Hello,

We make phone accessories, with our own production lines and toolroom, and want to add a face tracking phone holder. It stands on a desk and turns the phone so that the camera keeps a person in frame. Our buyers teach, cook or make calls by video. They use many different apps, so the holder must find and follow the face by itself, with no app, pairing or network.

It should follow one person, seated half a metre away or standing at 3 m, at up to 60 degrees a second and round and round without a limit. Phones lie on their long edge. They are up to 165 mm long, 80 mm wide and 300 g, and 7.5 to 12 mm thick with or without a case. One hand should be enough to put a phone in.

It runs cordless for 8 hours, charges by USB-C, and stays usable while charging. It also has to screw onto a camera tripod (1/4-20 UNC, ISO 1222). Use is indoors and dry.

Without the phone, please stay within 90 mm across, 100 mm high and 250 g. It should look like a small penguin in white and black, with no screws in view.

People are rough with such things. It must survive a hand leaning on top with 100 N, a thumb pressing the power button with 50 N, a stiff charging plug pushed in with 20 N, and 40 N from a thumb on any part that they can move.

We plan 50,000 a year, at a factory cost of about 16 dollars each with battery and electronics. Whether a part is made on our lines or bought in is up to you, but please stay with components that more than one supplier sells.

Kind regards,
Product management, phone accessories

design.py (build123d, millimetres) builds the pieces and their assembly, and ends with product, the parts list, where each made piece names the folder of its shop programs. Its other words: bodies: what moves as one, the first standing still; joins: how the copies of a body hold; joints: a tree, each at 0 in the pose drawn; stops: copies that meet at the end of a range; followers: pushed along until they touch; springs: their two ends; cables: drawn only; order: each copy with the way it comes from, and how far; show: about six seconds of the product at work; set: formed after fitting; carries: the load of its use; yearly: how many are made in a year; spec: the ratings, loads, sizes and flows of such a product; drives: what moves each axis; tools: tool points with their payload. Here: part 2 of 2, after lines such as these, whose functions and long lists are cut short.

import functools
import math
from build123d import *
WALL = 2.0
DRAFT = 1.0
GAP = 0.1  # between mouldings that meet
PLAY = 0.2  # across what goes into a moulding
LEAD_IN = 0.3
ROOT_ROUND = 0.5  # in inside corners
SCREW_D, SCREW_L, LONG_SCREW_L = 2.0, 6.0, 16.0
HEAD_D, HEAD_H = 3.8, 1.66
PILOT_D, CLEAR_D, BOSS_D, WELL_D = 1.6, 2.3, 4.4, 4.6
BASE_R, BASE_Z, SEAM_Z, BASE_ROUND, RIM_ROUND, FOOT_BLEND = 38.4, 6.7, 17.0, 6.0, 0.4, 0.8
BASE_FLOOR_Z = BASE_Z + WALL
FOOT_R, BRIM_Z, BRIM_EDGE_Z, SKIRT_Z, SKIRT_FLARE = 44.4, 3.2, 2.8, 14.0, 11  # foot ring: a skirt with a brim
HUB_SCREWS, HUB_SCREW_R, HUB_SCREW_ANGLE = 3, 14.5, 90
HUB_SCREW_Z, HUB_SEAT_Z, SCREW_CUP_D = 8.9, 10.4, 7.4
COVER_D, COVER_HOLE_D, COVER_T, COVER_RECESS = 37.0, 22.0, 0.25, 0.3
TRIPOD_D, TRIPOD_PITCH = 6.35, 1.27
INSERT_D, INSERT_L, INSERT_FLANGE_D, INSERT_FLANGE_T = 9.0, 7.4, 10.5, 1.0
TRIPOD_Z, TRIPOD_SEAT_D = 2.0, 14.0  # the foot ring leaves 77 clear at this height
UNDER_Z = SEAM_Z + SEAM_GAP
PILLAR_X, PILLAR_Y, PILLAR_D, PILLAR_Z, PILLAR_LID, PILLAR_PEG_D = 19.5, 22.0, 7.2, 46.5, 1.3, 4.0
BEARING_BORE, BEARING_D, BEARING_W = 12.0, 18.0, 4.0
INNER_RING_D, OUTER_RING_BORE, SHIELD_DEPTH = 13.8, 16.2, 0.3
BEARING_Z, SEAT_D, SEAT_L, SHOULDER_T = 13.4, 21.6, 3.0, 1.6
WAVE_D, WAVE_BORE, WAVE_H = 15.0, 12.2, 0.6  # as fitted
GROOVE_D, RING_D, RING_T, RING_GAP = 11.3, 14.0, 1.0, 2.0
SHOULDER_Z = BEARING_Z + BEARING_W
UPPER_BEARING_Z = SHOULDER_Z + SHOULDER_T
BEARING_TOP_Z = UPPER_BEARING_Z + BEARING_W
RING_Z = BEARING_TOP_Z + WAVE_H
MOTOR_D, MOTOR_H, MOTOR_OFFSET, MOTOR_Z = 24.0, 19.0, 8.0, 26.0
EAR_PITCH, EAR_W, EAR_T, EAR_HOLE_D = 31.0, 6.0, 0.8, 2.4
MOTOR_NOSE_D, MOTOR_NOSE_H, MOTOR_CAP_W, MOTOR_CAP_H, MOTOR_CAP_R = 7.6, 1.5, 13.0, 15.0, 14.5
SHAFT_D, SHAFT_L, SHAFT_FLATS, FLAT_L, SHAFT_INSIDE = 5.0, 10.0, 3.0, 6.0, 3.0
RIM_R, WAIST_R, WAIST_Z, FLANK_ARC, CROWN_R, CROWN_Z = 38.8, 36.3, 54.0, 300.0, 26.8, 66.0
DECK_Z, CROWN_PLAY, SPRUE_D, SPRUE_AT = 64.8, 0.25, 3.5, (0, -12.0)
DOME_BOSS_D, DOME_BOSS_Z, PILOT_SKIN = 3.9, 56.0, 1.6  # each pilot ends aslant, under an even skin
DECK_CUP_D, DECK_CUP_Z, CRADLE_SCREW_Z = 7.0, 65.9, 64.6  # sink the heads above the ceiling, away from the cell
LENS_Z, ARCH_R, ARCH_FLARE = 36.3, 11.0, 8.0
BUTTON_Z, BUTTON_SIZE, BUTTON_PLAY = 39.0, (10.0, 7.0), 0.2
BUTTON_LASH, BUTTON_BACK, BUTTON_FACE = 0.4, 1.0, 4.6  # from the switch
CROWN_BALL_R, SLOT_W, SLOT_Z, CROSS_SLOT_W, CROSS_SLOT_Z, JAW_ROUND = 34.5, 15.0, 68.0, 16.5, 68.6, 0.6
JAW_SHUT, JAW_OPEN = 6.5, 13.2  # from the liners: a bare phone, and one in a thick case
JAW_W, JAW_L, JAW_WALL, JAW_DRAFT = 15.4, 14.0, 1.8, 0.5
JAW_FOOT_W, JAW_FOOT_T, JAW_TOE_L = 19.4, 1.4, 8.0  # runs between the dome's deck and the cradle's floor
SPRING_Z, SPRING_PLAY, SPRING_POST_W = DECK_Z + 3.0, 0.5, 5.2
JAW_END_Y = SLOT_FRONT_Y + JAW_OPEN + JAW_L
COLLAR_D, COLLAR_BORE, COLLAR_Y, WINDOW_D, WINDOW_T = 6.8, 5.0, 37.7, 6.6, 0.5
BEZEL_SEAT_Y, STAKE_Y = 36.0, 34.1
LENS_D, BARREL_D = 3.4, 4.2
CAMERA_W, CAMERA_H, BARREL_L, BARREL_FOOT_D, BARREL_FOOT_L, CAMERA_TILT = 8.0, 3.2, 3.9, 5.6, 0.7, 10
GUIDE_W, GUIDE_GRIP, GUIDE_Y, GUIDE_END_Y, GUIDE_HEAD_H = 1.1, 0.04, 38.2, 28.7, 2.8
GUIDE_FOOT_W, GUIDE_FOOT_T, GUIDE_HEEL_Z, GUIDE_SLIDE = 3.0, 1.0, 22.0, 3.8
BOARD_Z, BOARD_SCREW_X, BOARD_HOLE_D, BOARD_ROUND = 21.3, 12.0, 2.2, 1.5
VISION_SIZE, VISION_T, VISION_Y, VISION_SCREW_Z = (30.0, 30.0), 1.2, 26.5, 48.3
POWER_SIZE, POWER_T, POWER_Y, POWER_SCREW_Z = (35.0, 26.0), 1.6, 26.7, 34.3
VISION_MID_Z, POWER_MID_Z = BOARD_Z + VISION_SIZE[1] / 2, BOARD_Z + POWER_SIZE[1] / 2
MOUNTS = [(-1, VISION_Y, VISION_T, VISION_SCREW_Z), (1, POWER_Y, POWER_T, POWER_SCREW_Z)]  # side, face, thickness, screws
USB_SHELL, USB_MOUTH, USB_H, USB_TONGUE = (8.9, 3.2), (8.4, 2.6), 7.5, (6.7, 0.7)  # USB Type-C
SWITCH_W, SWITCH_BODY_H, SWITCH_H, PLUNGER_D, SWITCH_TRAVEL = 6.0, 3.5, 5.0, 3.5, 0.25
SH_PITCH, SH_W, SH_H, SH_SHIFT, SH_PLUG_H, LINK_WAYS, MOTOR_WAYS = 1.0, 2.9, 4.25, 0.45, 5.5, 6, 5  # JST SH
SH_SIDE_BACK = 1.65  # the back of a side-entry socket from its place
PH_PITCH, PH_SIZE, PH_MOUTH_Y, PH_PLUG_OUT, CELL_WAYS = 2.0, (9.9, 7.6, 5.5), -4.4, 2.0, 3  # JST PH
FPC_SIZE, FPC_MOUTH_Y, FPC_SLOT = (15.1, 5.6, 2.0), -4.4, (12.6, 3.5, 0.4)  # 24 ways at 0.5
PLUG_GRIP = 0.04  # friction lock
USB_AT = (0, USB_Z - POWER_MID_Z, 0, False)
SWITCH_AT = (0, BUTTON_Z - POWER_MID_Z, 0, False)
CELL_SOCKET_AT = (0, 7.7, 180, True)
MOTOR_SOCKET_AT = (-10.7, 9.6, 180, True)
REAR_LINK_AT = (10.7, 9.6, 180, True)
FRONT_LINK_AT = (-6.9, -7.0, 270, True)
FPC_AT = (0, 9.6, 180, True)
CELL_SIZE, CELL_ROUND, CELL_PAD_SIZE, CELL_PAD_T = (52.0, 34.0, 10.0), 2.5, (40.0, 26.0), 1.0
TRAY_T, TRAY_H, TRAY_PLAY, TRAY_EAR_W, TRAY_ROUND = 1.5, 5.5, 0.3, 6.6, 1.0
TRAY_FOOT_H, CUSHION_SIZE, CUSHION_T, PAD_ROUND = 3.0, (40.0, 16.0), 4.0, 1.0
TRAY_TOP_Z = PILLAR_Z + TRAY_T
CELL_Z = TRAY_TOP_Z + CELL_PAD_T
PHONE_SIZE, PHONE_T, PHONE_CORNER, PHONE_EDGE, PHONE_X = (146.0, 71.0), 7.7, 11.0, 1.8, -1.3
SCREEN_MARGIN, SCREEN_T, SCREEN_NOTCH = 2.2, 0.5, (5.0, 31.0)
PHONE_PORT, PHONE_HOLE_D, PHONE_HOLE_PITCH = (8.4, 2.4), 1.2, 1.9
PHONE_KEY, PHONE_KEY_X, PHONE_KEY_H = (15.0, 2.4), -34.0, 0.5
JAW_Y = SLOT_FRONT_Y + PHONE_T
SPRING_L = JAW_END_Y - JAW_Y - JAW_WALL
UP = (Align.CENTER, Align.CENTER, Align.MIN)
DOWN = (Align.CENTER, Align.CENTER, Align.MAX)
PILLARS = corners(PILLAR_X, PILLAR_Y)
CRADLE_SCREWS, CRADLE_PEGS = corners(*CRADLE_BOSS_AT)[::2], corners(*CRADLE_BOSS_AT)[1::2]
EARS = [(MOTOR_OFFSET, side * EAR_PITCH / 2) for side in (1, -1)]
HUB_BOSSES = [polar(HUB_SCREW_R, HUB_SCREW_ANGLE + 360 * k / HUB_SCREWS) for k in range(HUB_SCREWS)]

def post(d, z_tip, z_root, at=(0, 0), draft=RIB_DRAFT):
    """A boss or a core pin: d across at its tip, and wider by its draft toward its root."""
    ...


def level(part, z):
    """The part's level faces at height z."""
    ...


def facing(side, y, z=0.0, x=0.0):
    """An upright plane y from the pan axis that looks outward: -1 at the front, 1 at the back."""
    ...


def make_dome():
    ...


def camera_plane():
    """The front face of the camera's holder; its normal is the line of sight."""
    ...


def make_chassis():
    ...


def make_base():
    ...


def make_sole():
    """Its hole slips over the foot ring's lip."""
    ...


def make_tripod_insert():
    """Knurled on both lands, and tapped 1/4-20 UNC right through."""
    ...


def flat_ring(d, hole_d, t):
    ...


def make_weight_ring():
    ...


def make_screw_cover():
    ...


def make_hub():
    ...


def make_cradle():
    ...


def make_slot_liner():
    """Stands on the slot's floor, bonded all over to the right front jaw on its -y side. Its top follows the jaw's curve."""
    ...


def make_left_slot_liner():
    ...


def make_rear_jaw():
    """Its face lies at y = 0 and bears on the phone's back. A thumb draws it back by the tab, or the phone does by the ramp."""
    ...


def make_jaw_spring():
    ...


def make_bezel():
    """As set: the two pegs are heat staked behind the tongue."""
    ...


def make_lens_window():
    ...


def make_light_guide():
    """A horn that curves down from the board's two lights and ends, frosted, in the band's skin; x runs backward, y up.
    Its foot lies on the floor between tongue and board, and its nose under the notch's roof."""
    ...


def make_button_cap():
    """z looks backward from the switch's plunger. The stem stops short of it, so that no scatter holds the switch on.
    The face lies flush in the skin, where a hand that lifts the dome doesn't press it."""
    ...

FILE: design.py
def make_cell_tray():
    inside = [size + 2 * TRAY_PLAY for size in CELL_SIZE[:2]]
    with BuildPart() as p:
        with BuildSketch():
            RectangleRounded(*(size + 2 * TRAY_T for size in inside), TRAY_ROUND + TRAY_T)
        extrude(amount=TRAY_H, taper=DRAFT)
        with BuildSketch():
            with GridLocations(2 * PILLAR_X, 0, 2, 1):
                SlotCenterToCenter(2 * PILLAR_Y, TRAY_EAR_W, rotation=90)
        extrude(amount=TRAY_FOOT_H, taper=DRAFT)
        # Four sleeves reach up to the dome's short bosses
        for at in PILLARS:
            add(post(BOSS_D, DOME_BOSS_Z - PILLAR_Z, TRAY_FOOT_H, at))
        with BuildSketch(Plane.XY.offset(TRAY_T)):
            RectangleRounded(*inside, TRAY_ROUND)
        extrude(amount=TRAY_H, taper=-DRAFT, mode=Mode.SUBTRACT)
        fillet(level(p, TRAY_T).sort_by(SortBy.AREA)[-1].edges(), ROOT_ROUND)
        for at in PILLARS:
            add(post(PILLAR_PEG_D + PLAY, TRAY_T, 0, at, 6), mode=Mode.SUBTRACT)
            add(post(CLEAR_D, DOME_BOSS_Z - PILLAR_Z, 0, at), mode=Mode.SUBTRACT)
    return p.part


def pad(size, t):
    with BuildPart() as p:
        with BuildSketch():
            RectangleRounded(*size, PAD_ROUND)
        extrude(amount=t)
    return p.part


def make_cell_pad():
    return pad(CELL_PAD_SIZE, CELL_PAD_T)


def make_cell_cushion():
    """Keeps the cell down in a fall, and gives way as it swells."""
    return pad(CUSHION_SIZE, CUSHION_T)


def board(size, t, screws_up):
    with BuildPart() as p:
        with BuildSketch():
            RectangleRounded(*size, BOARD_ROUND)
            with Locations((-BOARD_SCREW_X, screws_up), (BOARD_SCREW_X, screws_up)):
                Circle(BOARD_HOLE_D / 2, mode=Mode.SUBTRACT)
        extrude(amount=t)
    return p.part


def make_vision_board():
    return board(VISION_SIZE, VISION_T, VISION_SCREW_Z - VISION_MID_Z)


def make_power_board():
    return board(POWER_SIZE, POWER_T, POWER_SCREW_Z - POWER_MID_Z)


# Bought parts

def make_screw(length=SCREW_L):
    with BuildPart() as p:
        with BuildSketch(Plane.XZ):
            Polygon((0, -length), (0.1 * SCREW_D, -length), (SCREW_D / 2, 0.8 * SCREW_D - length), (SCREW_D / 2, 0), (HEAD_D / 2, 0),
                    (HEAD_D / 2, 0.58 * HEAD_H), (0.34 * HEAD_D, HEAD_H), (0, HEAD_H), align=None)
        revolve(axis=Axis.Z)
        with BuildSketch(Plane.XY.offset(HEAD_H)):
            Rectangle(SCREW_D, 0.5)
            Rectangle(0.5, SCREW_D)
        extrude(amount=-1, mode=Mode.SUBTRACT)
    return p.part


def make_long_screw():
    return make_screw(LONG_SCREW_L)


def make_inner_ring():
    with BuildPart() as p:
        add(flat_ring(INNER_RING_D, BEARING_BORE, BEARING_W))
        chamfer(p.edges().filter_by(GeomType.CIRCLE).group_by(SortBy.RADIUS)[0], 0.2)
    return p.part


def make_outer_ring():
    """With its shields, balls and cage."""
    with BuildPart() as p:
        add(flat_ring(BEARING_D, OUTER_RING_BORE, BEARING_W))
        chamfer(p.edges().filter_by(GeomType.CIRCLE).group_by(SortBy.RADIUS)[-1], 0.2)
        with Locations((0, 0, SHIELD_DEPTH)):
            add(flat_ring(OUTER_RING_BORE + GAP, INNER_RING_D + GAP / 2, BEARING_W - 2 * SHIELD_DEPTH))
    return p.part


def make_wave_washer():
    return flat_ring(WAVE_D, WAVE_BORE, WAVE_H)


def make_snap_ring():
    with BuildPart() as p:
        add(flat_ring(RING_D, GROOVE_D, RING_T))
        with Locations((RING_D / 2, 0, 0)):
            Box(RING_D / 2, RING_GAP, RING_T, align=UP, mode=Mode.SUBTRACT)
    return p.part


def make_motor():
    """The origin is on the shaft, in the face of the ears."""
    with BuildPart() as p:
        with Locations((MOTOR_OFFSET, 0, 0)):
            Cylinder(MOTOR_D / 2, MOTOR_H, align=UP)
        fillet(p.edges().sort_by(Axis.Z)[-1], 1)
        with BuildSketch():
            with Locations((MOTOR_OFFSET, 0)):
                SlotCenterToCenter(EAR_PITCH, EAR_W, rotation=90)
            with Locations(*EARS):
                Circle(EAR_HOLE_D / 2, mode=Mode.SUBTRACT)
        extrude(amount=EAR_T)
        with BuildSketch():
            with Locations((MOTOR_OFFSET + MOTOR_CAP_R / 2, 0)):
                RectangleRounded(MOTOR_CAP_R, MOTOR_CAP_W, 1)
        extrude(amount=MOTOR_CAP_H)
        Cylinder(MOTOR_NOSE_D / 2, MOTOR_NOSE_H, align=DOWN)
        add(post(SHAFT_D + GAP / 2, SHAFT_INSIDE + GAP / 2, -MOTOR_NOSE_H, draft=0), mode=Mode.SUBTRACT)
    return p.part


def make_motor_shaft():
    with BuildPart() as p:
        add(post(SHAFT_D, -SHAFT_L, SHAFT_INSIDE, draft=0))
        with BuildSketch(Plane.XY.offset(-SHAFT_L)):
            Rectangle(2 * SHAFT_D, 2 * SHAFT_D)
            Rectangle(SHAFT_FLATS, 2 * SHAFT_D, mode=Mode.SUBTRACT)
        extrude(amount=FLAT_L, mode=Mode.SUBTRACT)
        chamfer(p.edges().group_by(Axis.Z)[0], LEAD_IN)
    return p.part


def make_camera():
    with BuildPart() as p:
        Box(CAMERA_W, CAMERA_W, CAMERA_H, align=DOWN)
        Cylinder(BARREL_FOOT_D / 2, BARREL_FOOT_L, align=UP)
        Cylinder(BARREL_D / 2, BARREL_L, align=UP)
        add(post(LENS_D, BARREL_L - 1, BARREL_L, draft=0), mode=Mode.SUBTRACT)
    return p.part


def make_camera_lens():
    with BuildPart() as p:
        with BuildSketch(Plane.XZ):
            with BuildLine():
                RadiusArc((LENS_D / 2, 0.4), (0, 0.9), -LENS_D)
                Polyline((0, 0.9), (0, 0), (LENS_D / 2, 0), (LENS_D / 2, 0.4))
            make_face()
        revolve(axis=Axis.Z)
    return p.part


def make_cell():
    with BuildPart() as p:
        Box(*CELL_SIZE, align=UP)
        fillet(p.edges().filter_by(Axis.X), CELL_ROUND)
        fillet(p.faces().filter_by(Axis.X).edges(), 1)
    return p.part


def make_usb_socket():
    with BuildPart() as p:
        with BuildSketch():
            SlotOverall(*USB_SHELL)
        extrude(amount=USB_H)
        with BuildSketch(Plane.XY.offset(USB_H)):
            SlotOverall(*USB_MOUTH)
        extrude(amount=1.3 - USB_H, mode=Mode.SUBTRACT)
        Box(*USB_TONGUE, USB_H - 1.7, align=UP)
    return p.part


def make_switch():
    with BuildPart() as p:
        Box(SWITCH_W, SWITCH_W, SWITCH_BODY_H, align=UP)
        add(post(PLUNGER_D + GAP, SWITCH_BODY_H - WALL - SWITCH_TRAVEL, SWITCH_BODY_H, draft=0), mode=Mode.SUBTRACT)
    return p.part


def make_switch_plunger():
    with BuildPart() as p:
        add(post(PLUNGER_D, SWITCH_BODY_H - WALL, SWITCH_H, draft=0))
        chamfer(p.edges().sort_by(Axis.Z)[-1], LEAD_IN)
    return p.part


def sh_nose(ways, play):
    """The keyed section of a JST SH plug."""
    with BuildSketch() as s:
        with Locations((0, SH_SHIFT)):
            Rectangle(ways * SH_PITCH + 0.4 + play, SH_W - 1 + play)
        with Locations((0, SH_SHIFT + 0.5)):
            Rectangle(ways * SH_PITCH + 1.1 + play, 0.5 + play)
    return s.sketch


def sh_socket(ways):
    with BuildPart() as p:
        with Locations((0, SH_SHIFT, 0)):
            Box((ways + 2) * SH_PITCH, SH_W, SH_H, align=UP)
        extrude(sh_nose(ways, -PLUG_GRIP).moved(Location((0, 0, 1))), amount=SH_H, mode=Mode.SUBTRACT)
    return p.part


def sh_plug(ways):
    with BuildPart() as p:
        extrude(sh_nose(ways, 0).moved(Location((0, 0, 1))), amount=SH_H - 1)
        with Locations((0, SH_SHIFT, SH_H)):
            Box((ways + 1.5) * SH_PITCH, SH_W - 0.5, SH_PLUG_H - SH_H, align=UP)
    return p.part


def make_link_socket():
    return sh_socket(LINK_WAYS)


def make_rear_link_socket():
    return sh_socket(LINK_WAYS)


def make_link_plug():
    return sh_plug(LINK_WAYS)


def make_motor_socket():
    return sh_socket(MOTOR_WAYS)


def make_motor_plug():
    return sh_plug(MOTOR_WAYS)


def make_cell_plug(play=0.0):
    """JST PH, with its key on top."""
    with BuildPart() as p:
        with BuildSketch(Plane.XZ.offset(PH_PLUG_OUT - PH_MOUTH_Y)):
            with Locations((0, PH_SIZE[2] / 2)):
                Rectangle(CELL_WAYS * PH_PITCH + 0.8 + play, PH_SIZE[2] - 2 + play)
            with Locations((0, PH_SIZE[2] - 1)):
                Rectangle(PH_PITCH, 1)
        extrude(amount=-(PH_PLUG_OUT + 5))
    return p.part


def make_cell_socket():
    with BuildPart() as p:
        with Locations((0, PH_MOUTH_Y + PH_SIZE[1] / 2, 0)):
            Box(*PH_SIZE, align=UP)
        add(make_cell_plug(-PLUG_GRIP), mode=Mode.SUBTRACT)
    return p.part


def make_camera_socket():
    with BuildPart() as p:
        with Locations((0, FPC_MOUTH_Y + FPC_SIZE[1] / 2, 0)):
            Box(*FPC_SIZE, align=UP)
        with Locations((0, FPC_MOUTH_Y + FPC_SLOT[1] / 2, FPC_SIZE[2] / 2)):
            Box(*FPC_SLOT, mode=Mode.SUBTRACT)
    return p.part


def screen_outline():
    with BuildSketch() as s:
        RectangleRounded(*(size - 2 * SCREEN_MARGIN for size in PHONE_SIZE), PHONE_CORNER - SCREEN_MARGIN)
        with Locations((SCREEN_MARGIN - PHONE_SIZE[0] / 2, 0)):
            RectangleRounded(2 * SCREEN_NOTCH[0], SCREEN_NOTCH[1], 3, mode=Mode.SUBTRACT)
    return s.sketch


def make_phone():
    with BuildPart() as p:
        with BuildSketch():
            RectangleRounded(*PHONE_SIZE, PHONE_CORNER)
        extrude(amount=PHONE_T / 2, both=True)
        fillet(p.faces().filter_by(Axis.Z).edges(), PHONE_EDGE)
        extrude(screen_outline().moved(Location((0, 0, PHONE_T / 2 - SCREEN_T))), amount=1, mode=Mode.SUBTRACT)
        # Side key
        with BuildSketch(Plane.XZ.offset(-PHONE_SIZE[1] / 2)):
            with Locations((PHONE_KEY_X, 0)):
                SlotOverall(*PHONE_KEY)
        extrude(amount=-PHONE_KEY_H)
        # Earpiece and sensors
        with BuildSketch(Plane((SCREEN_MARGIN + SCREEN_NOTCH[0] / 2 - PHONE_SIZE[0] / 2, 0, PHONE_T / 2))):
            SlotOverall(8, PHONE_HOLE_D, rotation=90)
            with Locations((0, -12.5), (0, -7), (0, 7), (0, 12.5)):
                Circle(PHONE_HOLE_D)
        extrude(amount=-LEAD_IN, mode=Mode.SUBTRACT)
        # Port, screws, speaker and microphone
        with BuildSketch(Plane.YZ.offset(PHONE_SIZE[0] / 2)):
            SlotOverall(*PHONE_PORT)
            holes = [-6.5, 6.5, *(9 + k * PHONE_HOLE_PITCH for k in range(7)), *(-9 - k * PHONE_HOLE_PITCH for k in range(4))]
            with Locations(*((y, 0) for y in holes)):
                Circle(PHONE_HOLE_D / 2)
        extrude(amount=-WALL, mode=Mode.SUBTRACT)
    return p.part


def make_phone_screen():
    with BuildPart() as p:
        extrude(screen_outline(), amount=SCREEN_T)
    return p.part


# Places

VISION = facing(-1, VISION_Y, VISION_MID_Z).location
POWER = facing(1, POWER_Y, POWER_MID_Z).location
CAMERA = camera_plane().location
PHONE = facing(-1, PHONE_T / 2 - JAW_Y, SLOT_Z + PHONE_SIZE[1] / 2, PHONE_X).location
TURNED_OVER = Rotation(180, 0, 0)
SIDE_ENTRY = Location((0, SH_SIDE_BACK, SH_W / 2 - SH_SHIFT), (90, 0, 0))


def on_board(place, t, spot):
    across, up, turn, inner = spot
    return place * Location((across, up, 0 if inner else t), (0, 0, turn)) * Rotation(0, 180 if inner else 0, 0)


FRONT_LINK, FPC = (on_board(VISION, VISION_T, spot) for spot in (FRONT_LINK_AT, FPC_AT))
USB, SWITCH, CELL_SOCKET = (on_board(POWER, POWER_T, spot) for spot in (USB_AT, SWITCH_AT, CELL_SOCKET_AT))
MOTOR_SOCKET, REAR_LINK = (on_board(POWER, POWER_T, spot) * SIDE_ENTRY for spot in (MOTOR_SOCKET_AT, REAR_LINK_AT))

if __name__ == "__main__":
    screw, long_screw = make_screw(), make_long_screw()
    inner_ring, outer_ring, link_plug = make_inner_ring(), make_outer_ring(), make_link_plug()
    assembly = Compound(children=[
        Location((0, 0, 0)) * make_base(),  # Base-1
        Location((0, 0, 0)) * make_sole(),  # Sole-1
        Location((0, 0, TRIPOD_Z)) * make_tripod_insert(),  # Tripod insert-1
        Location((0, 0, BASE_FLOOR_Z)) * make_weight_ring(),  # Weight ring-1
        Location((0, 0, BASE_Z + COVER_RECESS - COVER_T)) * make_screw_cover(),  # Screw cover-1
        Location((0, 0, 0)) * make_hub(),  # Hub-1
        *[Location((x, y, HUB_SCREW_Z)) * TURNED_OVER * screw for x, y in HUB_BOSSES],  # Screw
        *[Location((0, 0, z)) * inner_ring for z in (BEARING_Z, UPPER_BEARING_Z)],  # Bearing inner ring
        *[Location((0, 0, z)) * outer_ring for z in (BEARING_Z, UPPER_BEARING_Z)],  # Bearing outer ring
        Location((0, 0, BEARING_TOP_Z)) * make_wave_washer(),  # Wave washer-1
        Location((0, 0, RING_Z)) * make_snap_ring(),  # Snap ring-1
        Location((0, 0, 0)) * make_chassis(),  # Chassis-1
        Location((0, 0, MOTOR_Z)) * make_motor(),  # Motor-1
        Location((0, 0, MOTOR_Z)) * make_motor_shaft(),  # Motor shaft-1
        *[Location((x, y, MOTOR_Z + EAR_T)) * screw for x, y in EARS],  # Screw
        facing(-1, BEZEL_SEAT_Y, LENS_Z).location * make_bezel(),  # Bezel-1
        facing(-1, COLLAR_Y, LENS_Z).location * make_lens_window(),  # Lens window-1
        Plane.YZ.location * Location((-GUIDE_Y, UNDER_Z, 0)) * make_light_guide(),  # Light guide-1
        CAMERA * make_camera(),  # Camera-1
        CAMERA * Location((0, 0, BARREL_L - 1)) * make_camera_lens(),  # Camera lens-1
        VISION * make_vision_board(),  # Vision board-1
        FPC * make_camera_socket(),  # Camera socket-1
        POWER * make_power_board(),  # Power board-1
        *[facing(side, y + t, z, x).location * screw for side, y, t, z in MOUNTS for x in (-BOARD_SCREW_X, BOARD_SCREW_X)],  # Screw
        USB * make_usb_socket(),  # USB socket-1
        SWITCH * make_switch(),  # Switch-1
        SWITCH * make_switch_plunger(),  # Switch plunger-1
        FRONT_LINK * make_link_socket(),  # Link socket-1
        REAR_LINK * make_rear_link_socket(),  # Rear link socket-1
        *[place * link_plug for place in (FRONT_LINK, REAR_LINK)],  # Link plug
        MOTOR_SOCKET * make_motor_socket(),  # Motor socket-1
        MOTOR_SOCKET * make_motor_plug(),  # Motor plug-1
        CELL_SOCKET * make_cell_socket(),  # Cell socket-1
        CELL_SOCKET * make_cell_plug(),  # Cell plug-1
        Location((0, 0, PILLAR_Z)) * make_cell_tray(),  # Cell tray-1
        Location((0, 0, TRAY_TOP_Z)) * make_cell_pad(),  # Cell pad-1
        Location((0, 0, CELL_Z)) * make_cell(),  # Cell-1
        Location((0, 0, CELL_Z + CELL_SIZE[2])) * make_cell_cushion(),  # Cell cushion-1
        Location((0, 0, 0)) * make_dome(),  # Dome-1
        *[Location((x, y, PILLAR_Z - PILLAR_LID)) * TURNED_OVER * long_screw for x, y in PILLARS],  # Long screw
        SWITCH * Location((0, 0, SWITCH_H)) * make_button_cap(),  # Button cap-1
        Location((0, 0, 0)) * make_cradle(),  # Cradle-1
        *[Location((x, y, CRADLE_SCREW_Z)) * TURNED_OVER * screw for x, y in CRADLE_SCREWS],  # Screw
        Location((0, -SLOT_W / 2, SLOT_Z)) * make_slot_liner(),  # Slot liner-1
        Location((0, -SLOT_W / 2, SLOT_Z)) * make_left_slot_liner(),  # Left slot liner-1
        Location((0, JAW_Y, 0)) * make_rear_jaw(),  # Rear jaw-1
        facing(1, JAW_Y + JAW_WALL, SPRING_Z).location * make_jaw_spring(),  # Jaw spring-1
        PHONE * make_phone(),  # Phone-1
        PHONE * Location((0, 0, PHONE_T / 2 - SCREEN_T)) * make_phone_screen(),  # Phone screen-1
    ])


# Leads

def spot(place, at, way):
    """A cable's point and heading, given on a part of the turning body."""
    origin = place.position
    return ["body", list((place * Location(at)).position), list((place * Location(way)).position - origin)]


def pin(k, ways, pitch):
    return (k - (ways - 1) / 2) * pitch


def from_below(end):
    """Up behind the cell's tray, and over into a plug that stands on the power board's top edge."""
    x, y, z = end[1]
    r = 2.5
    return [["body", [x, y - 2 * r, z - 2], ABOVE], ["body", [x, y - 2 * r, z + 1], ABOVE], ["body", [x, y - r, z + 1 + r], BEHIND],
            ["body", [x, y, z + 1], BELOW], end]


def link_wire(k):
    """Round the motor's free side, from the vision board to the power board."""
    start = spot(FRONT_LINK, (pin(k, LINK_WAYS, SH_PITCH), SH_SHIFT, SH_PLUG_H), (0, 0, 1))
    end = spot(REAR_LINK, (-pin(k, LINK_WAYS, SH_PITCH), SH_SHIFT, SH_PLUG_H), (0, 0, -1))
    return [start, ["body", [end[1][0], 0, MOTOR_Z + 5], BEHIND], ["body", [end[1][0], 12, MOTOR_Z + 8], [0, 1, 0.7]], *from_below(end)]


def motor_wire(k):
    """Out of the motor's cap and round its can, over the ear's screw."""
    end = spot(MOTOR_SOCKET, (pin(k, MOTOR_WAYS, SH_PITCH), SH_SHIFT, SH_PLUG_H), (0, 0, -1))
    z = MOTOR_Z + 6 - pin(k, MOTOR_WAYS, SH_PITCH)
    return [["body", [MOTOR_OFFSET + MOTOR_CAP_R, 0, z], [1, 0, 0]], ["body", [28, 6, z], [0, 1, 0]], ["body", [21, 14, z], [-1, 0, 0]],
            ["body", [end[1][0], 17, z + 8], [0, 0.5, 1]], *from_below(end)]


def cell_wire(k):
    """Out of the cell's end, back over its top beside the cushion, and down behind the tray."""
    end = spot(CELL_SOCKET, (pin(k, CELL_WAYS, PH_PITCH), PH_MOUTH_Y - PH_PLUG_OUT, PH_SIZE[2] / 2), (0, 1, 0))
    (x, y, _), half, top = end[1], CELL_SIZE[0] / 2, CELL_Z + CELL_SIZE[2] + 1
    lane = CUSHION_SIZE[1] / 2 + 2.5 - 0.6 * x
    return [["body", [-half, lane, top - 7], [-1, 0, 0]], ["body", [-half - 3.5, lane, top - 3.5], [0, 0, 1]], ["body", [-half, lane, top], [1, 0, 0]],
            ["body", [x - 5, lane, top], [1, 0, 0]], ["body", [x, lane + 5, top], [0, 1, 0]], ["body", [x, y - 6, top], [0, 1, 0]],
            ["body", [x, y, top - 6], [0, 0, -1]], end]


def camera_flex():
    """Up from the camera's foot, over the board's top edge and down into the socket behind it.
    The fingers, on the face away from the lens, so lie toward the board, on the socket's bottom contacts."""
    start = spot(CAMERA, (0, CAMERA_W / 2, LEAD_IN - CAMERA_H), (0, 1, 0))
    end = spot(FPC, (0, FPC_MOUTH_Y + FPC_SLOT[1], FPC_SIZE[2] / 2), (0, 1, 0))
    y, top, r = end[1][1], BOARD_Z + VISION_SIZE[1], 1.8
    return [start, ["body", [0, y - 2 * r, top - 4], ABOVE], ["body", [0, y - 2 * r, top], ABOVE], ["body", [0, y - r, top + r], BEHIND],
            ["body", [0, y, top], BELOW], end]


def copies(name, first, last):
    return [f"{name}-{k}" for k in range(first, last + 1)]


def made(folder, material, finish):
    return {"folder": folder, "material": material, "finish": finish}


def bought(name, material, finish, grams, **more):
    return {"bought": name, "material": material, "finish": finish, "grams": grams, **more}


ABOVE, BELOW, FRONT, BEHIND = [0, 0, 1], [0, 0, -1], [0, -1, 0], [0, 1, 0]
WHITE, BLACK, IVORY, PALE_RUBBER = "white plastic", "#2e2e30 plastic", "#e8e2cf plastic", "#d4d4d2 rubber"
STEPPER, BEARING = "geared stepper motor 24BYJ48, 5 V 0.2 A, 64:1", "ball bearing 6701ZZ, 12 x 18 x 4"
CAMERA_MODULE, TACT_SWITCH = "camera module OV2640, 2 MP, 90 deg, 2.8 V 0.14 W, with flex of 24 mm", "tactile switch 6 x 6 x 5, 12 V 50 mA, 3.5 N"
BUTTON_STROKE = BUTTON_LASH + SWITCH_TRAVEL
JAW_RANGE = [JAW_SHUT - PHONE_T, JAW_OPEN - PHONE_T]
SIGHT = list(camera_plane().z_dir)

product = {
    "name": "Face tracking phone holder",
    "yearly": 50000,
    "pieces": {
        "Base": made("base", "ABS", WHITE),
        "Sole": made("sole", "rubber NBR", PALE_RUBBER),
        "Tripod insert": {**made("tripod_insert", "brass C360", "brass"),
                          "threads": [{"male": False, "d": TRIPOD_D, "pitch": TRIPOD_PITCH, "from": [0, 0, 0], "to": [0, 0, INSERT_L]}]},
        "Weight ring": made("weight_ring", "steel DC01", "zinc steel"),
        "Screw cover": made("screw_cover", "PET", WHITE),
        "Hub": made("hub", "acetal (POM)", IVORY),
        "Chassis": made("chassis", "ABS", BLACK),
        "Bezel": {**made("bezel", "ABS", "chrome"), "set": True},
        "Lens window": made("lens_window", "acrylic", "clear"),
        "Light guide": made("light_guide", "PC", "clear"),
        "Vision board": made("vision_board", "FR4", "green plastic"),
        "Power board": made("power_board", "FR4", "green plastic"),
        "Cell tray": made("cell_tray", "ABS", BLACK),
        "Cell pad": made("cell_pad", "foam", "black foam"),
        "Cell cushion": made("cell_cushion", "foam", "black foam"),
        "Dome": made("dome", "ABS", WHITE),
        "Button cap": made("button_cap", "ABS", WHITE),
        "Cradle": made("cradle", "ABS", BLACK),
        "Slot liner": made("slot_liner", "rubber NBR", PALE_RUBBER),
        "Left slot liner": made("left_slot_liner", "rubber NBR", PALE_RUBBER),
        "Rear jaw": made("rear_jaw", "acetal (POM)", BLACK),
        "Jaw spring": made("jaw_spring", "spring steel", "steel"),
        "Screw": {"bought": f"TAPPING {SCREW_D:g}x{SCREW_L:g}"},
        "Long screw": {"bought": f"TAPPING {SCREW_D:g}x{LONG_SCREW_L:g}"},
        "Bearing inner ring": bought(BEARING, "bearing steel 100Cr6", "steel", 1.1),
        "Bearing outer ring": bought(BEARING, "bearing steel 100Cr6", "steel", 2.0),  # in one with shields, balls and cage
        "Wave washer": bought("wave spring washer 12.2 x 15 x 0.15, 1.3 high when free, 15 N at 0.6", "spring steel", "blackened steel", 0.07, flexible=True),
        "Snap ring": bought("snap ring SW 12, a retaining clip for shafts", "spring steel", "blackened steel", 0.4, flexible=True),
        "Motor": bought(STEPPER, "steel", "zinc steel", 23.5),
        "Motor shaft": bought(STEPPER, "brass", "brass", 1.5),
        "Camera": bought(CAMERA_MODULE, "PC", "#3a3a3c plastic", 0.7),
        "Camera lens": bought(CAMERA_MODULE, "glass", "#08080c plastic", 0.02),
        "Cell": bought("lithium polymer cell 103450, 3.7 V 2000 mAh, with protection circuit and thermistor", "aluminium", "aluminium", 36),
        "USB socket": bought("USB-C socket GT-USB-7051, upright, 5 V 3 A", "stainless steel 304", "steel", 0.8),
        "Switch": bought(TACT_SWITCH, "PA6", "steel", 0.25),
        "Switch plunger": bought(TACT_SWITCH, "PA6", "black plastic", 0.05),
        "Camera socket": bought("FPC socket FH12-24S-0.5SH, 24 ways, bottom contact, 0.5 A", "PA6", IVORY, 0.3),
        "Link socket": bought("JST SH socket BM06B-SRSS-TB, 1 A", "PA6", IVORY, 0.15),
        "Rear link socket": bought("JST SH socket SM06B-SRSS-TB, 1 A", "PA6", IVORY, 0.15),
        "Link plug": bought("JST SH plug SHR-06V-S, 1 A", "PA6", WHITE, 0.1),
        "Motor socket": bought("JST SH socket SM05B-SRSS-TB, 1 A", "PA6", IVORY, 0.15),
        "Motor plug": bought("JST SH plug SHR-05V-S, 1 A", "PA6", WHITE, 0.1),
        "Cell socket": bought("JST PH socket S3B-PH-SM4-TB, 2 A", "PA6", IVORY, 0.5),
        "Cell plug": bought("JST PH plug PHR-3, 2 A", "PA6", WHITE, 0.25),
        "Phone": bought("smartphone", "aluminium", "#4a4a4d paint", 165, prop=True),
        "Phone screen": bought("smartphone", "glass", "#c9ced3 plastic", 10, prop=True),
    },

    "bodies": {
        "base": ["Base-1"],
        "body": ["Chassis-1", *copies("Bearing outer ring", 1, 2), "Motor-1", "Bezel-1", "Lens window-1", "Light guide-1", "Camera-1", "Camera lens-1",
                 "Vision board-1", "Camera socket-1", "Power board-1", "USB socket-1", "Switch-1", "Link socket-1", "Rear link socket-1",
                 *copies("Link plug", 1, 2), "Motor socket-1", "Motor plug-1", "Cell socket-1", "Cell plug-1", "Cell tray-1", "Cell pad-1", "Cell-1",
                 "Cell cushion-1", "Dome-1", "Cradle-1", "Slot liner-1", "Left slot liner-1", "Jaw spring-1", *copies("Screw", 4, 11), *copies("Long screw", 1, 4),
                 "Phone-1", "Phone screen-1"],
        "jaw": ["Rear jaw-1"],
        "button": ["Button cap-1"],
        "plunger": ["Switch plunger-1"],
    },
    "joins": [
        ["Sole-1", "Base-1", "glue"],
        ["Base-1", "Tripod insert-1", "overmould"],
        ["Screw cover-1", "Base-1", "glue"],  # self-adhesive, like the window and both foams
        ["Bearing inner ring-1", "Hub-1", "press"],  # the upper one is a sliding fit
        ["Snap ring-1", "Hub-1", "snap"],
        ["Motor shaft-1", "Hub-1", "press"],
        *[[ring, "Chassis-1", "press"] for ring in copies("Bearing outer ring", 1, 2)],
        ["Bezel-1", "Chassis-1", "stake"],
        ["Lens window-1", "Chassis-1", "glue"],
        ["Light guide-1", "Chassis-1", "press"],  # a push fit; the vision board keeps it in
        ["Camera-1", "Chassis-1", "glue"],
        *[[part, "Vision board-1", "solder"] for part in ("Camera socket-1", "Link socket-1")],
        *[[part, "Power board-1", "solder"] for part in ("USB socket-1", "Switch-1", "Rear link socket-1", "Motor socket-1", "Cell socket-1")],
        *[[plug, plug.replace("plug", "socket"), "press"] for plug in ("Link plug-1", "Motor plug-1", "Cell plug-1")],  # friction locks
        ["Link plug-2", "Rear link socket-1", "press"],
        ["Cell pad-1", "Cell tray-1", "glue"],
        ["Cell-1", "Cell pad-1", "glue"],
        ["Cell cushion-1", "Cell-1", "glue"],
        *[[liner, "Cradle-1", "glue"] for liner in ("Slot liner-1", "Left slot liner-1")],
        ["Phone-1", "Cradle-1", "rests"],  # and is clamped between the rear jaw and the liners
    ],
    "joints": [
        {"name": "pan", "type": "hinge", "on": "base", "moves": "body", "at": [0, 0, SHOULDER_Z + SHOULDER_T / 2], "axis": ABOVE},
        {"name": "jaw", "type": "slide", "on": "body", "moves": "jaw", "at": [0, JAW_Y + JAW_L / 2, DECK_Z + JAW_FOOT_T / 2], "axis": BEHIND, "range": JAW_RANGE},
        {"name": "button", "type": "slide", "on": "body", "moves": "button", "at": [0, RIM_R - WALL, BUTTON_Z], "axis": FRONT, "range": [0, BUTTON_STROKE]},
        {"name": "plunger", "type": "slide", "on": "body", "moves": "plunger", "at": [0, POWER_Y + SWITCH_H, BUTTON_Z], "axis": FRONT, "range": [0, SWITCH_TRAVEL]},
    ],
    "stops": [
        *[{"joint": "jaw", "at": end, "between": ["Rear jaw-1", "Cradle-1"]} for end in JAW_RANGE],
        {"joint": "button", "at": 0, "between": ["Button cap-1", "Dome-1"]},  # the switch returns the cap only as far as its lash
        {"joint": "plunger", "at": SWITCH_TRAVEL, "between": ["Switch plunger-1", "Switch-1"]},
    ],
    "followers": [{"joint": "plunger", "between": ["Switch plunger-1", "Button cap-1"], "toward": -1}],
    "springs": [{"copy": "Jaw spring-1", "from": ["body", [0, JAW_END_Y, SPRING_Z]], "to": ["jaw", [0, JAW_END_Y - SPRING_L, SPRING_Z]]}],
    # The stepper gives 0.03 N m at a crawl on 5 V; the driver leaves it 4.1 V.
    "drives": [{"joint": "pan", "by": ["Motor-1", "Motor shaft-1"], "rated": 0.025, "peak": 0.03, "speed": 60, "brake": False}],
    "tools": [{"on": "Cradle-1", "at": [0, 0, SLOT_Z + PHONE_SIZE[1] / 2], "payload_kg": 0.3}],
    "carries": [{"on": ["Cradle-1"], "newtons": 3}],
    # Rails: USB-C 5 V 1 A, to the charger (0.44 A) and through a diode to the system rail; cell 3.7 V, 0.23 A mean and 0.7 A peak, through its
    #   protection and a 1.5 A fuse to the controller, and through a MOSFET that USB turns off to the system rail, so a charge ends while it runs;
    #   from the system rail, 5 V 0.25 A by the step-up converter for the motor, and 3.3 V 0.3 A, 2.8 V and 1.2 V by the vision board's regulators.
    # Stepper: Darlington driver on the power board, by the five-wire lead. No brake and no encoder.
    # Camera: the vision processor's parallel port, by its flex. Thermistor: the charger's input, by the cell's yellow wire.
    # Button: an input of the power board's controller, whose firmware stops the converter and the driver; so do its watchdog and a low cell.
    # Charging lead: a divider from USB to an input of the controller, which then counts steps and keeps within 60 degrees of where it was plugged in.
    # Link lead: system rail, ground, enable, two bus wires and the charging light.
    # Tape holds the leads to the motor's can and the cell, clear of the hub
    "cables": [
        *[{"d": 0.8, "finish": f"{colour} plastic", "through": link_wire(k)} for k, colour in enumerate(("red", "black", "white", "green", "blue", "yellow"))],
        *[{"d": 0.8, "finish": f"{colour} plastic", "through": motor_wire(k)} for k, colour in enumerate(("red", "orange", "yellow", "#e58fb0", "blue"))],
        *[{"d": 1.1, "finish": f"{colour} plastic", "through": cell_wire(k)} for k, colour in enumerate(("red", "black", "yellow"))],
        {"d": 0.2, "finish": "#b5651d plastic", "through": camera_flex()},  # flat, and 12.5 wide at its socket
    ],
    "order": [
        {"put": ["Chassis-1"]},
        {"put": ["Light guide-1"], "path": [[0, GUIDE_SLIDE, 0], [0, 0, 40]]},
        {"put": ["Bezel-1"], "from": FRONT, "travel": 10},
        {"put": ["Lens window-1"], "from": FRONT, "travel": 5},
        {"put": ["Bearing outer ring-1", "Bearing inner ring-1"], "from": BELOW, "travel": 10},
        {"put": ["Hub-1"], "from": BELOW, "travel": 15},  # against a sleeve that backs the inner ring from above
        {"put": ["Bearing outer ring-2", "Bearing inner ring-2"], "from": ABOVE, "travel": 40},
        {"put": ["Wave washer-1"], "from": ABOVE, "travel": 35},
        {"put": ["Snap ring-1"], "from": ABOVE, "travel": 35},
        {"put": ["Motor-1", "Motor shaft-1"], "from": ABOVE, "travel": 40},
        {"put": copies("Screw", 4, 5), "from": ABOVE, "travel": 35},
        {"put": ["Camera-1", "Camera lens-1"], "path": [[-5 * v for v in SIGHT], [0, 0, 25]]},
        {"group": "vision", "steps": [
            {"put": ["Vision board-1"]},
            {"put": ["Camera socket-1", "Link socket-1"], "from": BEHIND, "travel": 8},
            {"put": ["Link plug-1"], "from": BEHIND, "travel": 8}]},
        {"put": ["@vision"], "from": ABOVE, "travel": 35},
        {"put": copies("Screw", 6, 7), "from": FRONT, "travel": 20},
        {"group": "power", "steps": [
            {"put": ["Power board-1"]},
            {"put": ["USB socket-1"], "from": BEHIND, "travel": 10},
            {"put": ["Switch-1", "Switch plunger-1"], "from": BEHIND, "travel": 10},
            {"put": ["Rear link socket-1", "Motor socket-1", "Cell socket-1"], "from": FRONT, "travel": 10}]},
        {"put": ["@power"], "from": ABOVE, "travel": 35},
        {"put": copies("Screw", 8, 9), "from": BEHIND, "travel": 20},
        {"put": ["Link plug-2", "Motor plug-1"], "from": ABOVE, "travel": 15},
        {"put": ["Cell tray-1"], "from": ABOVE, "travel": 15},
        {"put": ["Cell pad-1"], "from": ABOVE, "travel": 10},
        {"put": ["Cell-1"], "from": ABOVE, "travel": 10},
        {"put": ["Cell cushion-1"], "from": ABOVE, "travel": 10},
        {"put": ["Cell plug-1"], "from": ABOVE, "travel": 20},
        {"group": "top", "steps": [
            {"put": ["Cradle-1"]},
            {"put": ["Slot liner-1", "Left slot liner-1"], "from": ABOVE, "travel": 15},
            {"put": ["Rear jaw-1"], "path": [[0, JAW_RANGE[0] + GAP, 0], [0, 0, -25]]},
            {"put": ["Jaw spring-1"], "from": BELOW, "travel": 10},
            {"put": ["Dome-1"], "from": BELOW, "travel": 8},
            {"put": copies("Screw", 10, 11), "from": BELOW, "travel": 50},
            {"put": ["Button cap-1"], "path": [[0, -8, 0], [0, 0, -25]]}]},
        {"put": ["@top"], "from": ABOVE, "travel": 45},
        {"put": copies("Long screw", 1, 4), "from": BELOW, "travel": 45},
        {"group": "dish", "steps": [
            {"put": ["Tripod insert-1"]},
            {"put": ["Base-1"], "from": BELOW, "travel": 15},
            {"put": ["Weight ring-1"], "from": ABOVE, "travel": 15},
            {"put": ["Sole-1"], "from": BELOW, "travel": 5}]},
        {"put": ["@dish"], "from": BELOW, "travel": 15},
        {"put": copies("Screw", 1, HUB_SCREWS), "from": BELOW, "travel": 20},
        {"put": ["Screw cover-1"], "from": BELOW, "travel": 10},
        {"put": ["Phone-1", "Phone screen-1"], "from": ABOVE, "travel": 20},
    ],
    "show": [
        {"move": {"jaw": JAW_RANGE[1]}, "seconds": 0.4},
        {"move": {"jaw": 0}, "seconds": 0.3},
        {"move": {"button": BUTTON_STROKE}, "seconds": 0.2},
        {"move": {"button": 0}, "light": True, "seconds": 0.2},
        {"move": {"pan": 42}, "seconds": 0.8},
        {"move": {"pan": 0}, "seconds": 0.8},
        {"move": {"pan": 360}, "seconds": 6, "steady": True},
    ],
    "spec": {
        "size": [2 * FOOT_R, 2 * FOOT_R, 85],  # 76 to the front jaws' tips
        "grams": 205,
        "volts": 3.7,
        "watts": 0.85,
        "run_hours": 8,
        "mates": [["Tripod insert-1", "1/4-20"]],
        "loads": [
            {"on": "Cradle-1", "newtons": 100, "way": BELOW},  # a hand that leans on it
            {"on": "USB socket-1", "newtons": 20, "way": FRONT},  # the stiffest USB-C plug
            {"joint": "button", "newtons": 50},  # a thumb
            {"joint": "jaw", "newtons": 40},  # a thumb that holds it wide open
        ],
    },
}
